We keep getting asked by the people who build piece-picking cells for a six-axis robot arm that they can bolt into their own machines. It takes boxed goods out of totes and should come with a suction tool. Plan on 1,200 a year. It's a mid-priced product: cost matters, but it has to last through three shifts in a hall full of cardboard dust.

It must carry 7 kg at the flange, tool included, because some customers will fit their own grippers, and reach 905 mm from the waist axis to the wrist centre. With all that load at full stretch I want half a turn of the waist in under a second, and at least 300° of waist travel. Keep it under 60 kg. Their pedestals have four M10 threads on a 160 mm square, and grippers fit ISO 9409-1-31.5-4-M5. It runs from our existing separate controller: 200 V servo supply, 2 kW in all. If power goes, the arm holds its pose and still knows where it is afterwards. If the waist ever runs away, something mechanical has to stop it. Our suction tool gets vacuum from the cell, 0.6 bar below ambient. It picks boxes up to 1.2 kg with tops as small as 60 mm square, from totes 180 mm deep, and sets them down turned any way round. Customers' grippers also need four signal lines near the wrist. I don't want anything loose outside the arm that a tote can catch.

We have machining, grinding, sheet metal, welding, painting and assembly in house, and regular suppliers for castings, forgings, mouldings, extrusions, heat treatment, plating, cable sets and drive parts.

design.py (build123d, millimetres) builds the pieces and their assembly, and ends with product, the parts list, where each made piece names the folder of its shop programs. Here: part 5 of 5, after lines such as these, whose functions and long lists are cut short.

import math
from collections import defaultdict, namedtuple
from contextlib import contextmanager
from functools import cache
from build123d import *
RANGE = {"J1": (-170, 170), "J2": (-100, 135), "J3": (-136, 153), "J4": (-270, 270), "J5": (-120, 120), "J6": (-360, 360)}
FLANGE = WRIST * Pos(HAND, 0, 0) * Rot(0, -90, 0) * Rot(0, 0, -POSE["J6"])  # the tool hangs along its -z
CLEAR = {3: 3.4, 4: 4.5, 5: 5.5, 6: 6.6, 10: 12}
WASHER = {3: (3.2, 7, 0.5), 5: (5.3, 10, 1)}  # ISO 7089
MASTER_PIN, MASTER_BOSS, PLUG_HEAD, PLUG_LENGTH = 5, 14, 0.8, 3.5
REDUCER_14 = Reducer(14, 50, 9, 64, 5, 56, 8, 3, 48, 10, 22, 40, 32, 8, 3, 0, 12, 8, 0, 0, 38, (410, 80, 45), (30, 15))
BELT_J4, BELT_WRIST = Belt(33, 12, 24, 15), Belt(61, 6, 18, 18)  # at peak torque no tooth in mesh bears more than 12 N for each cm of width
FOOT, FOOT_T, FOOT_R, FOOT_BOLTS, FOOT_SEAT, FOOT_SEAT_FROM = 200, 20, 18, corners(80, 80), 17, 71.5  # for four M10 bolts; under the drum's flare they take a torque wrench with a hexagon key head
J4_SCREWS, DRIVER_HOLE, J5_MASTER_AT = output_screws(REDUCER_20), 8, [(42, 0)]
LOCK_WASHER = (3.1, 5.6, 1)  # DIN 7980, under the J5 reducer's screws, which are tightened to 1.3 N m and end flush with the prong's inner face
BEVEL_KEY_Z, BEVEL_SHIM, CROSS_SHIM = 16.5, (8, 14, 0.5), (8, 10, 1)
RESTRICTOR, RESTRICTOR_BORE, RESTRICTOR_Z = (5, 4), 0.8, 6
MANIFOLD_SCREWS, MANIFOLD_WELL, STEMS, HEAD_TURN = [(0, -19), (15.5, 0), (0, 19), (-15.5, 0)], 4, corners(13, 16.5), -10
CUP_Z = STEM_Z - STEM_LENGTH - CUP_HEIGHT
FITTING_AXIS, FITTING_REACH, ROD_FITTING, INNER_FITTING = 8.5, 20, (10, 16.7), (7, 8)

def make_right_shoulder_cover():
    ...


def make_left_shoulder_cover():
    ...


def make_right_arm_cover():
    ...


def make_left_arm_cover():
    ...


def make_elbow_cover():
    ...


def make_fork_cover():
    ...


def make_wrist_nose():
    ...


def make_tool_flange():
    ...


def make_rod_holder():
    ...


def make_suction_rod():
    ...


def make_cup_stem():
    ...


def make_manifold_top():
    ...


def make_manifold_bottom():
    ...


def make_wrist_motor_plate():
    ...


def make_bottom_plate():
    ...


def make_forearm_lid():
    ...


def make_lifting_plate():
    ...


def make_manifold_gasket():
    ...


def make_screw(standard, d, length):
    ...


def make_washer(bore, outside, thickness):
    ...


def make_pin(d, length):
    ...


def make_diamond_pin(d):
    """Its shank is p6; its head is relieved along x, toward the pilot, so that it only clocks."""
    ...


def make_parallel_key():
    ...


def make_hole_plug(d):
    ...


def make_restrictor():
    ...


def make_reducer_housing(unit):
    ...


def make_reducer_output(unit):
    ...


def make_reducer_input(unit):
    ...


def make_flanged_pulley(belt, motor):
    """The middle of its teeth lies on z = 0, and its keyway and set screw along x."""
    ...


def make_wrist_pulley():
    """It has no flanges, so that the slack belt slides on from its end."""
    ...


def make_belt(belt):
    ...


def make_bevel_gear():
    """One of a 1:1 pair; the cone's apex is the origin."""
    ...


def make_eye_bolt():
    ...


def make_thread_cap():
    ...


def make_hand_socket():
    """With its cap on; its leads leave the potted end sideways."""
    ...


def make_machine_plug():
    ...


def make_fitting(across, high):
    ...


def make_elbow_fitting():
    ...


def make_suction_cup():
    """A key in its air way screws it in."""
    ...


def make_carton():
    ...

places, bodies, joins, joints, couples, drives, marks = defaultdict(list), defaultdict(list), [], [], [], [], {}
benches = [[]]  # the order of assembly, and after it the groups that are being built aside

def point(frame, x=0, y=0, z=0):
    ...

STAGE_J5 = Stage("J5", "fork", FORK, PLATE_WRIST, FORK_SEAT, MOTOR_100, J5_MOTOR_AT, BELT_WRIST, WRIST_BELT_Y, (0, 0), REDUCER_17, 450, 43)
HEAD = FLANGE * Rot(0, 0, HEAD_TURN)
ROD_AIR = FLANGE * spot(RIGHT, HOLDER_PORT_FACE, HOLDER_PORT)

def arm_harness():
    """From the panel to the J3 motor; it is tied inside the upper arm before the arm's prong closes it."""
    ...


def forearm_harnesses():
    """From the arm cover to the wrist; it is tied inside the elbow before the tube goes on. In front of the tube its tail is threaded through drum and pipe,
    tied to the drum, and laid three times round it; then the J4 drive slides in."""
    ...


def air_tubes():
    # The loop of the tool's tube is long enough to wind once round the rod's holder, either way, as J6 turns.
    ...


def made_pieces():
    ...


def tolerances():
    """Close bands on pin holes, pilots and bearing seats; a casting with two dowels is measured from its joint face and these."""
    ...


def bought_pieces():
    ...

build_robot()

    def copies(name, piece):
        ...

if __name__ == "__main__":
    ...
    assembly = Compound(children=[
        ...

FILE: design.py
        *[at * piece for at, piece in copies("Bevel gear", make_bevel_gear())],  # Bevel gear
        *[at * piece for at, piece in copies("Gear shim", make_washer(*BEVEL_SHIM))],  # Gear shim
        *[at * piece for at, piece in copies("Shim pack", make_washer(*CROSS_SHIM))],  # Shim pack
        *[at * piece for at, piece in copies("Parallel key", make_parallel_key())],  # Parallel key
        *[at * piece for at, piece in copies("Wrist pulley", make_wrist_pulley())],  # Wrist pulley
        *[at * piece for at, piece in copies("Size 14 reducer housing", make_reducer_housing(REDUCER_14))],  # Size 14 reducer housing
        *[at * piece for at, piece in copies("Size 14 reducer output", make_reducer_output(REDUCER_14))],  # Size 14 reducer output
        *[at * piece for at, piece in copies("Size 14 reducer input", make_reducer_input(REDUCER_14))],  # Size 14 reducer input
        *[at * piece for at, piece in copies("Wrist nose", make_wrist_nose())],  # Wrist nose
        *[at * piece for at, piece in copies("Tool flange", make_tool_flange())],  # Tool flange
        *[at * piece for at, piece in copies("Wrist motor plate", make_wrist_motor_plate())],  # Wrist motor plate
        *[at * piece for at, piece in copies("Wrist motor pulley", make_flanged_pulley(BELT_WRIST, STAGE_J5.motor))],  # Wrist motor pulley
        *[at * piece for at, piece in copies("Wrist belt", make_belt(BELT_WRIST))],  # Wrist belt
        *[at * piece for at, piece in copies("Right shoulder cover", make_right_shoulder_cover())],  # Right shoulder cover
        *[at * piece for at, piece in copies("Left shoulder cover", make_left_shoulder_cover())],  # Left shoulder cover
        *[at * piece for at, piece in copies("Right arm cover", make_right_arm_cover())],  # Right arm cover
        *[at * piece for at, piece in copies("Left arm cover", make_left_arm_cover())],  # Left arm cover
        *[at * piece for at, piece in copies("Elbow cover", make_elbow_cover())],  # Elbow cover
        *[at * piece for at, piece in copies("Fork cover", make_fork_cover())],  # Fork cover
        *[at * piece for at, piece in copies("Lid screw", make_screw("ISO7380", 3, 6))],  # Lid screw
        *[at * piece for at, piece in copies("Thread cap", make_thread_cap())],  # Thread cap
        *[at * piece for at, piece in copies("Forearm lid", make_forearm_lid())],  # Forearm lid
        *[at * piece for at, piece in copies("Lifting plate", make_lifting_plate())],  # Lifting plate
        *[at * piece for at, piece in copies("Eye bolt", make_eye_bolt())],  # Eye bolt
        *[at * piece for at, piece in copies("Hand socket", make_hand_socket())],  # Hand socket
        *[at * piece for at, piece in copies("Elbow air fitting", make_elbow_fitting())],  # Elbow air fitting
        *[at * piece for at, piece in copies("Bottom plate", make_bottom_plate())],  # Bottom plate
        *[at * piece for at, piece in copies("Foot bolt", make_screw("ISO4762", 10, FOOT_SEAT))],  # Foot bolt
        *[at * piece for at, piece in copies("Machine plug", make_machine_plug())],  # Machine plug
        *[at * piece for at, piece in copies("Rod holder", make_rod_holder())],  # Rod holder
        *[at * piece for at, piece in copies("Rod air fitting", make_fitting(*ROD_FITTING))],  # Rod air fitting
        *[at * piece for at, piece in copies("Suction rod", make_suction_rod())],  # Suction rod
        *[at * piece for at, piece in copies("Manifold bottom", make_manifold_bottom())],  # Manifold bottom
        *[at * piece for at, piece in copies("Manifold gasket", make_manifold_gasket())],  # Manifold gasket
        *[at * piece for at, piece in copies("Manifold top", make_manifold_top())],  # Manifold top
        *[at * piece for at, piece in copies("Cup stem", make_cup_stem())],  # Cup stem
        *[at * piece for at, piece in copies("Restrictor", make_restrictor())],  # Restrictor
        *[at * piece for at, piece in copies("Suction cup", make_suction_cup())],  # Suction cup
        *[at * piece for at, piece in copies("Carton", make_carton())],  # Carton
        *[at * piece for at, piece in copies("Diamond pin 5x10", make_diamond_pin(5))],  # Diamond pin 5x10
        *[at * piece for at, piece in copies("Diamond pin 3x6", make_diamond_pin(3))],  # Diamond pin 3x6
        *[at * piece for at, piece in copies("Diamond pin 4x8", make_diamond_pin(4))],  # Diamond pin 4x8
        *[at * piece for at, piece in copies("Dowel pin 5x10", make_pin(5, 10))],  # Dowel pin 5x10
        *[at * piece for at, piece in copies("Hole plug 5 mm", make_hole_plug(MASTER_PIN))],  # Hole plug 5 mm
        *[at * piece for at, piece in copies("Hole plug 6.6 mm", make_hole_plug(CLEAR[6]))],  # Hole plug 6.6 mm
        *[at * piece for at, piece in copies("Hole plug 8 mm", make_hole_plug(DRIVER_HOLE))],  # Hole plug 8 mm
        *[at * piece for at, piece in copies("Washer M3", make_washer(*WASHER[3]))],  # Washer M3
        *[at * piece for at, piece in copies("Washer M5", make_washer(*WASHER[5]))],  # Washer M5
        *[at * piece for at, piece in copies("Lock washer", make_washer(*LOCK_WASHER))],  # Lock washer
        *[at * piece for at, piece in copies("Button screw M3x6", make_screw("ISO7380", 3, 6))],  # Button screw M3x6
        *[at * piece for at, piece in copies("Button screw M4x8", make_screw("ISO7380", 4, 8))],  # Button screw M4x8
        *[at * piece for at, piece in copies("Button screw M4x12", make_screw("ISO7380", 4, 12))],  # Button screw M4x12
        *[at * piece for at, piece in copies("Cap screw M3x8", make_screw("ISO4762", 3, 8))],  # Cap screw M3x8
        *[at * piece for at, piece in copies("Cap screw M3x10", make_screw("ISO4762", 3, 10))],  # Cap screw M3x10
        *[at * piece for at, piece in copies("Cap screw M3x12", make_screw("ISO4762", 3, 12))],  # Cap screw M3x12
        *[at * piece for at, piece in copies("Cap screw M3x16", make_screw("ISO4762", 3, 16))],  # Cap screw M3x16
        *[at * piece for at, piece in copies("Cap screw M4x12", make_screw("ISO4762", 4, 12))],  # Cap screw M4x12
        *[at * piece for at, piece in copies("Cap screw M4x16", make_screw("ISO4762", 4, 16))],  # Cap screw M4x16
        *[at * piece for at, piece in copies("Cap screw M4x20", make_screw("ISO4762", 4, 20))],  # Cap screw M4x20
        *[at * piece for at, piece in copies("Cap screw M4x25", make_screw("ISO4762", 4, 25))],  # Cap screw M4x25
        *[at * piece for at, piece in copies("Cap screw M5x12", make_screw("ISO4762", 5, 12))],  # Cap screw M5x12
        *[at * piece for at, piece in copies("Cap screw M5x16", make_screw("ISO4762", 5, 16))],  # Cap screw M5x16
        *[at * piece for at, piece in copies("Cap screw M5x20", make_screw("ISO4762", 5, 20))],  # Cap screw M5x20
        *[at * piece for at, piece in copies("Cap screw M6x20", make_screw("ISO4762", 6, 20))],  # Cap screw M6x20
        *[at * piece for at, piece in copies("Cap screw M6x40", make_screw("ISO4762", 6, 40))],  # Cap screw M6x40
        *[at * piece for at, piece in copies("Set screw M3x4", make_screw("ISO4026", 3, 4))],  # Set screw M3x4
        *[at * piece for at, piece in copies("Set screw M3x5", make_screw("ISO4026", 3, 5))],  # Set screw M3x5
        *[at * piece for at, piece in copies("Set screw M4x6", make_screw("ISO4026", 4, 6))],  # Set screw M4x6
        *[at * piece for at, piece in copies("Set screw M4x8", make_screw("ISO4026", 4, 8))],  # Set screw M4x8
        *[at * piece for at, piece in copies("Set screw M4x12", make_screw("ISO4026", 4, 12))],  # Set screw M4x12
    ])

    product = {
        "name": "Six-axis picking robot arm with suction tool",
        "yearly": 1200,
        "pieces": made_pieces() | bought_pieces(),
        "bodies": bodies,
        "joins": joins,
        "joints": sorted(joints, key=lambda joint: joint["name"] not in RANGE),
        "couples": couples,
        "drives": drives,
        "tools": [{"on": "Tool flange-1", "at": point(FLANGE), "payload_kg": 7}],
        "order": benches[0],
        "harnesses": [arm_harness(), *forearm_harnesses(), *air_tubes()],
        "tolerances": tolerances(),
        "stands": False,
        "mounted": ["Base-1"],
        "part_of": "piece-picking cell",
        "show": [{"move": {"J2": 14, "J3": 6, "J5": -20}, "seconds": 0.8}, {"move": {"J2": -25, "J3": -5, "J5": 30}, "seconds": 1},
                 {"move": {"J1": 175, "J4": -11, "J6": 120}, "seconds": 1.5}, {"move": {"J2": 20, "J3": -15, "J5": -3}, "seconds": 0.9},
                 {"move": {"J2": -25, "J3": -5, "J5": 30}, "seconds": 0.8}, {"move": {joint: 0 for joint in RANGE}, "seconds": 1.5}],
        # 51 kg for the arm, 1 kg for the tool and its load
        "spec": {"grams": 52000, "volts": 200, "watts": 2000, "mates": [["Tool flange-1", "PCD 31.5"], ["Base-1", "holes 160"]],
                 "flows": [{"of": "air", "bar": 0.6, "in": point(HEAD, *STEMS[0], CUP_Z + 3), "out": point(ROD_AIR, z=ROD_FITTING[1] - 2), "bore": RESTRICTOR_BORE}]},  # 0.6 bar below ambient
    }
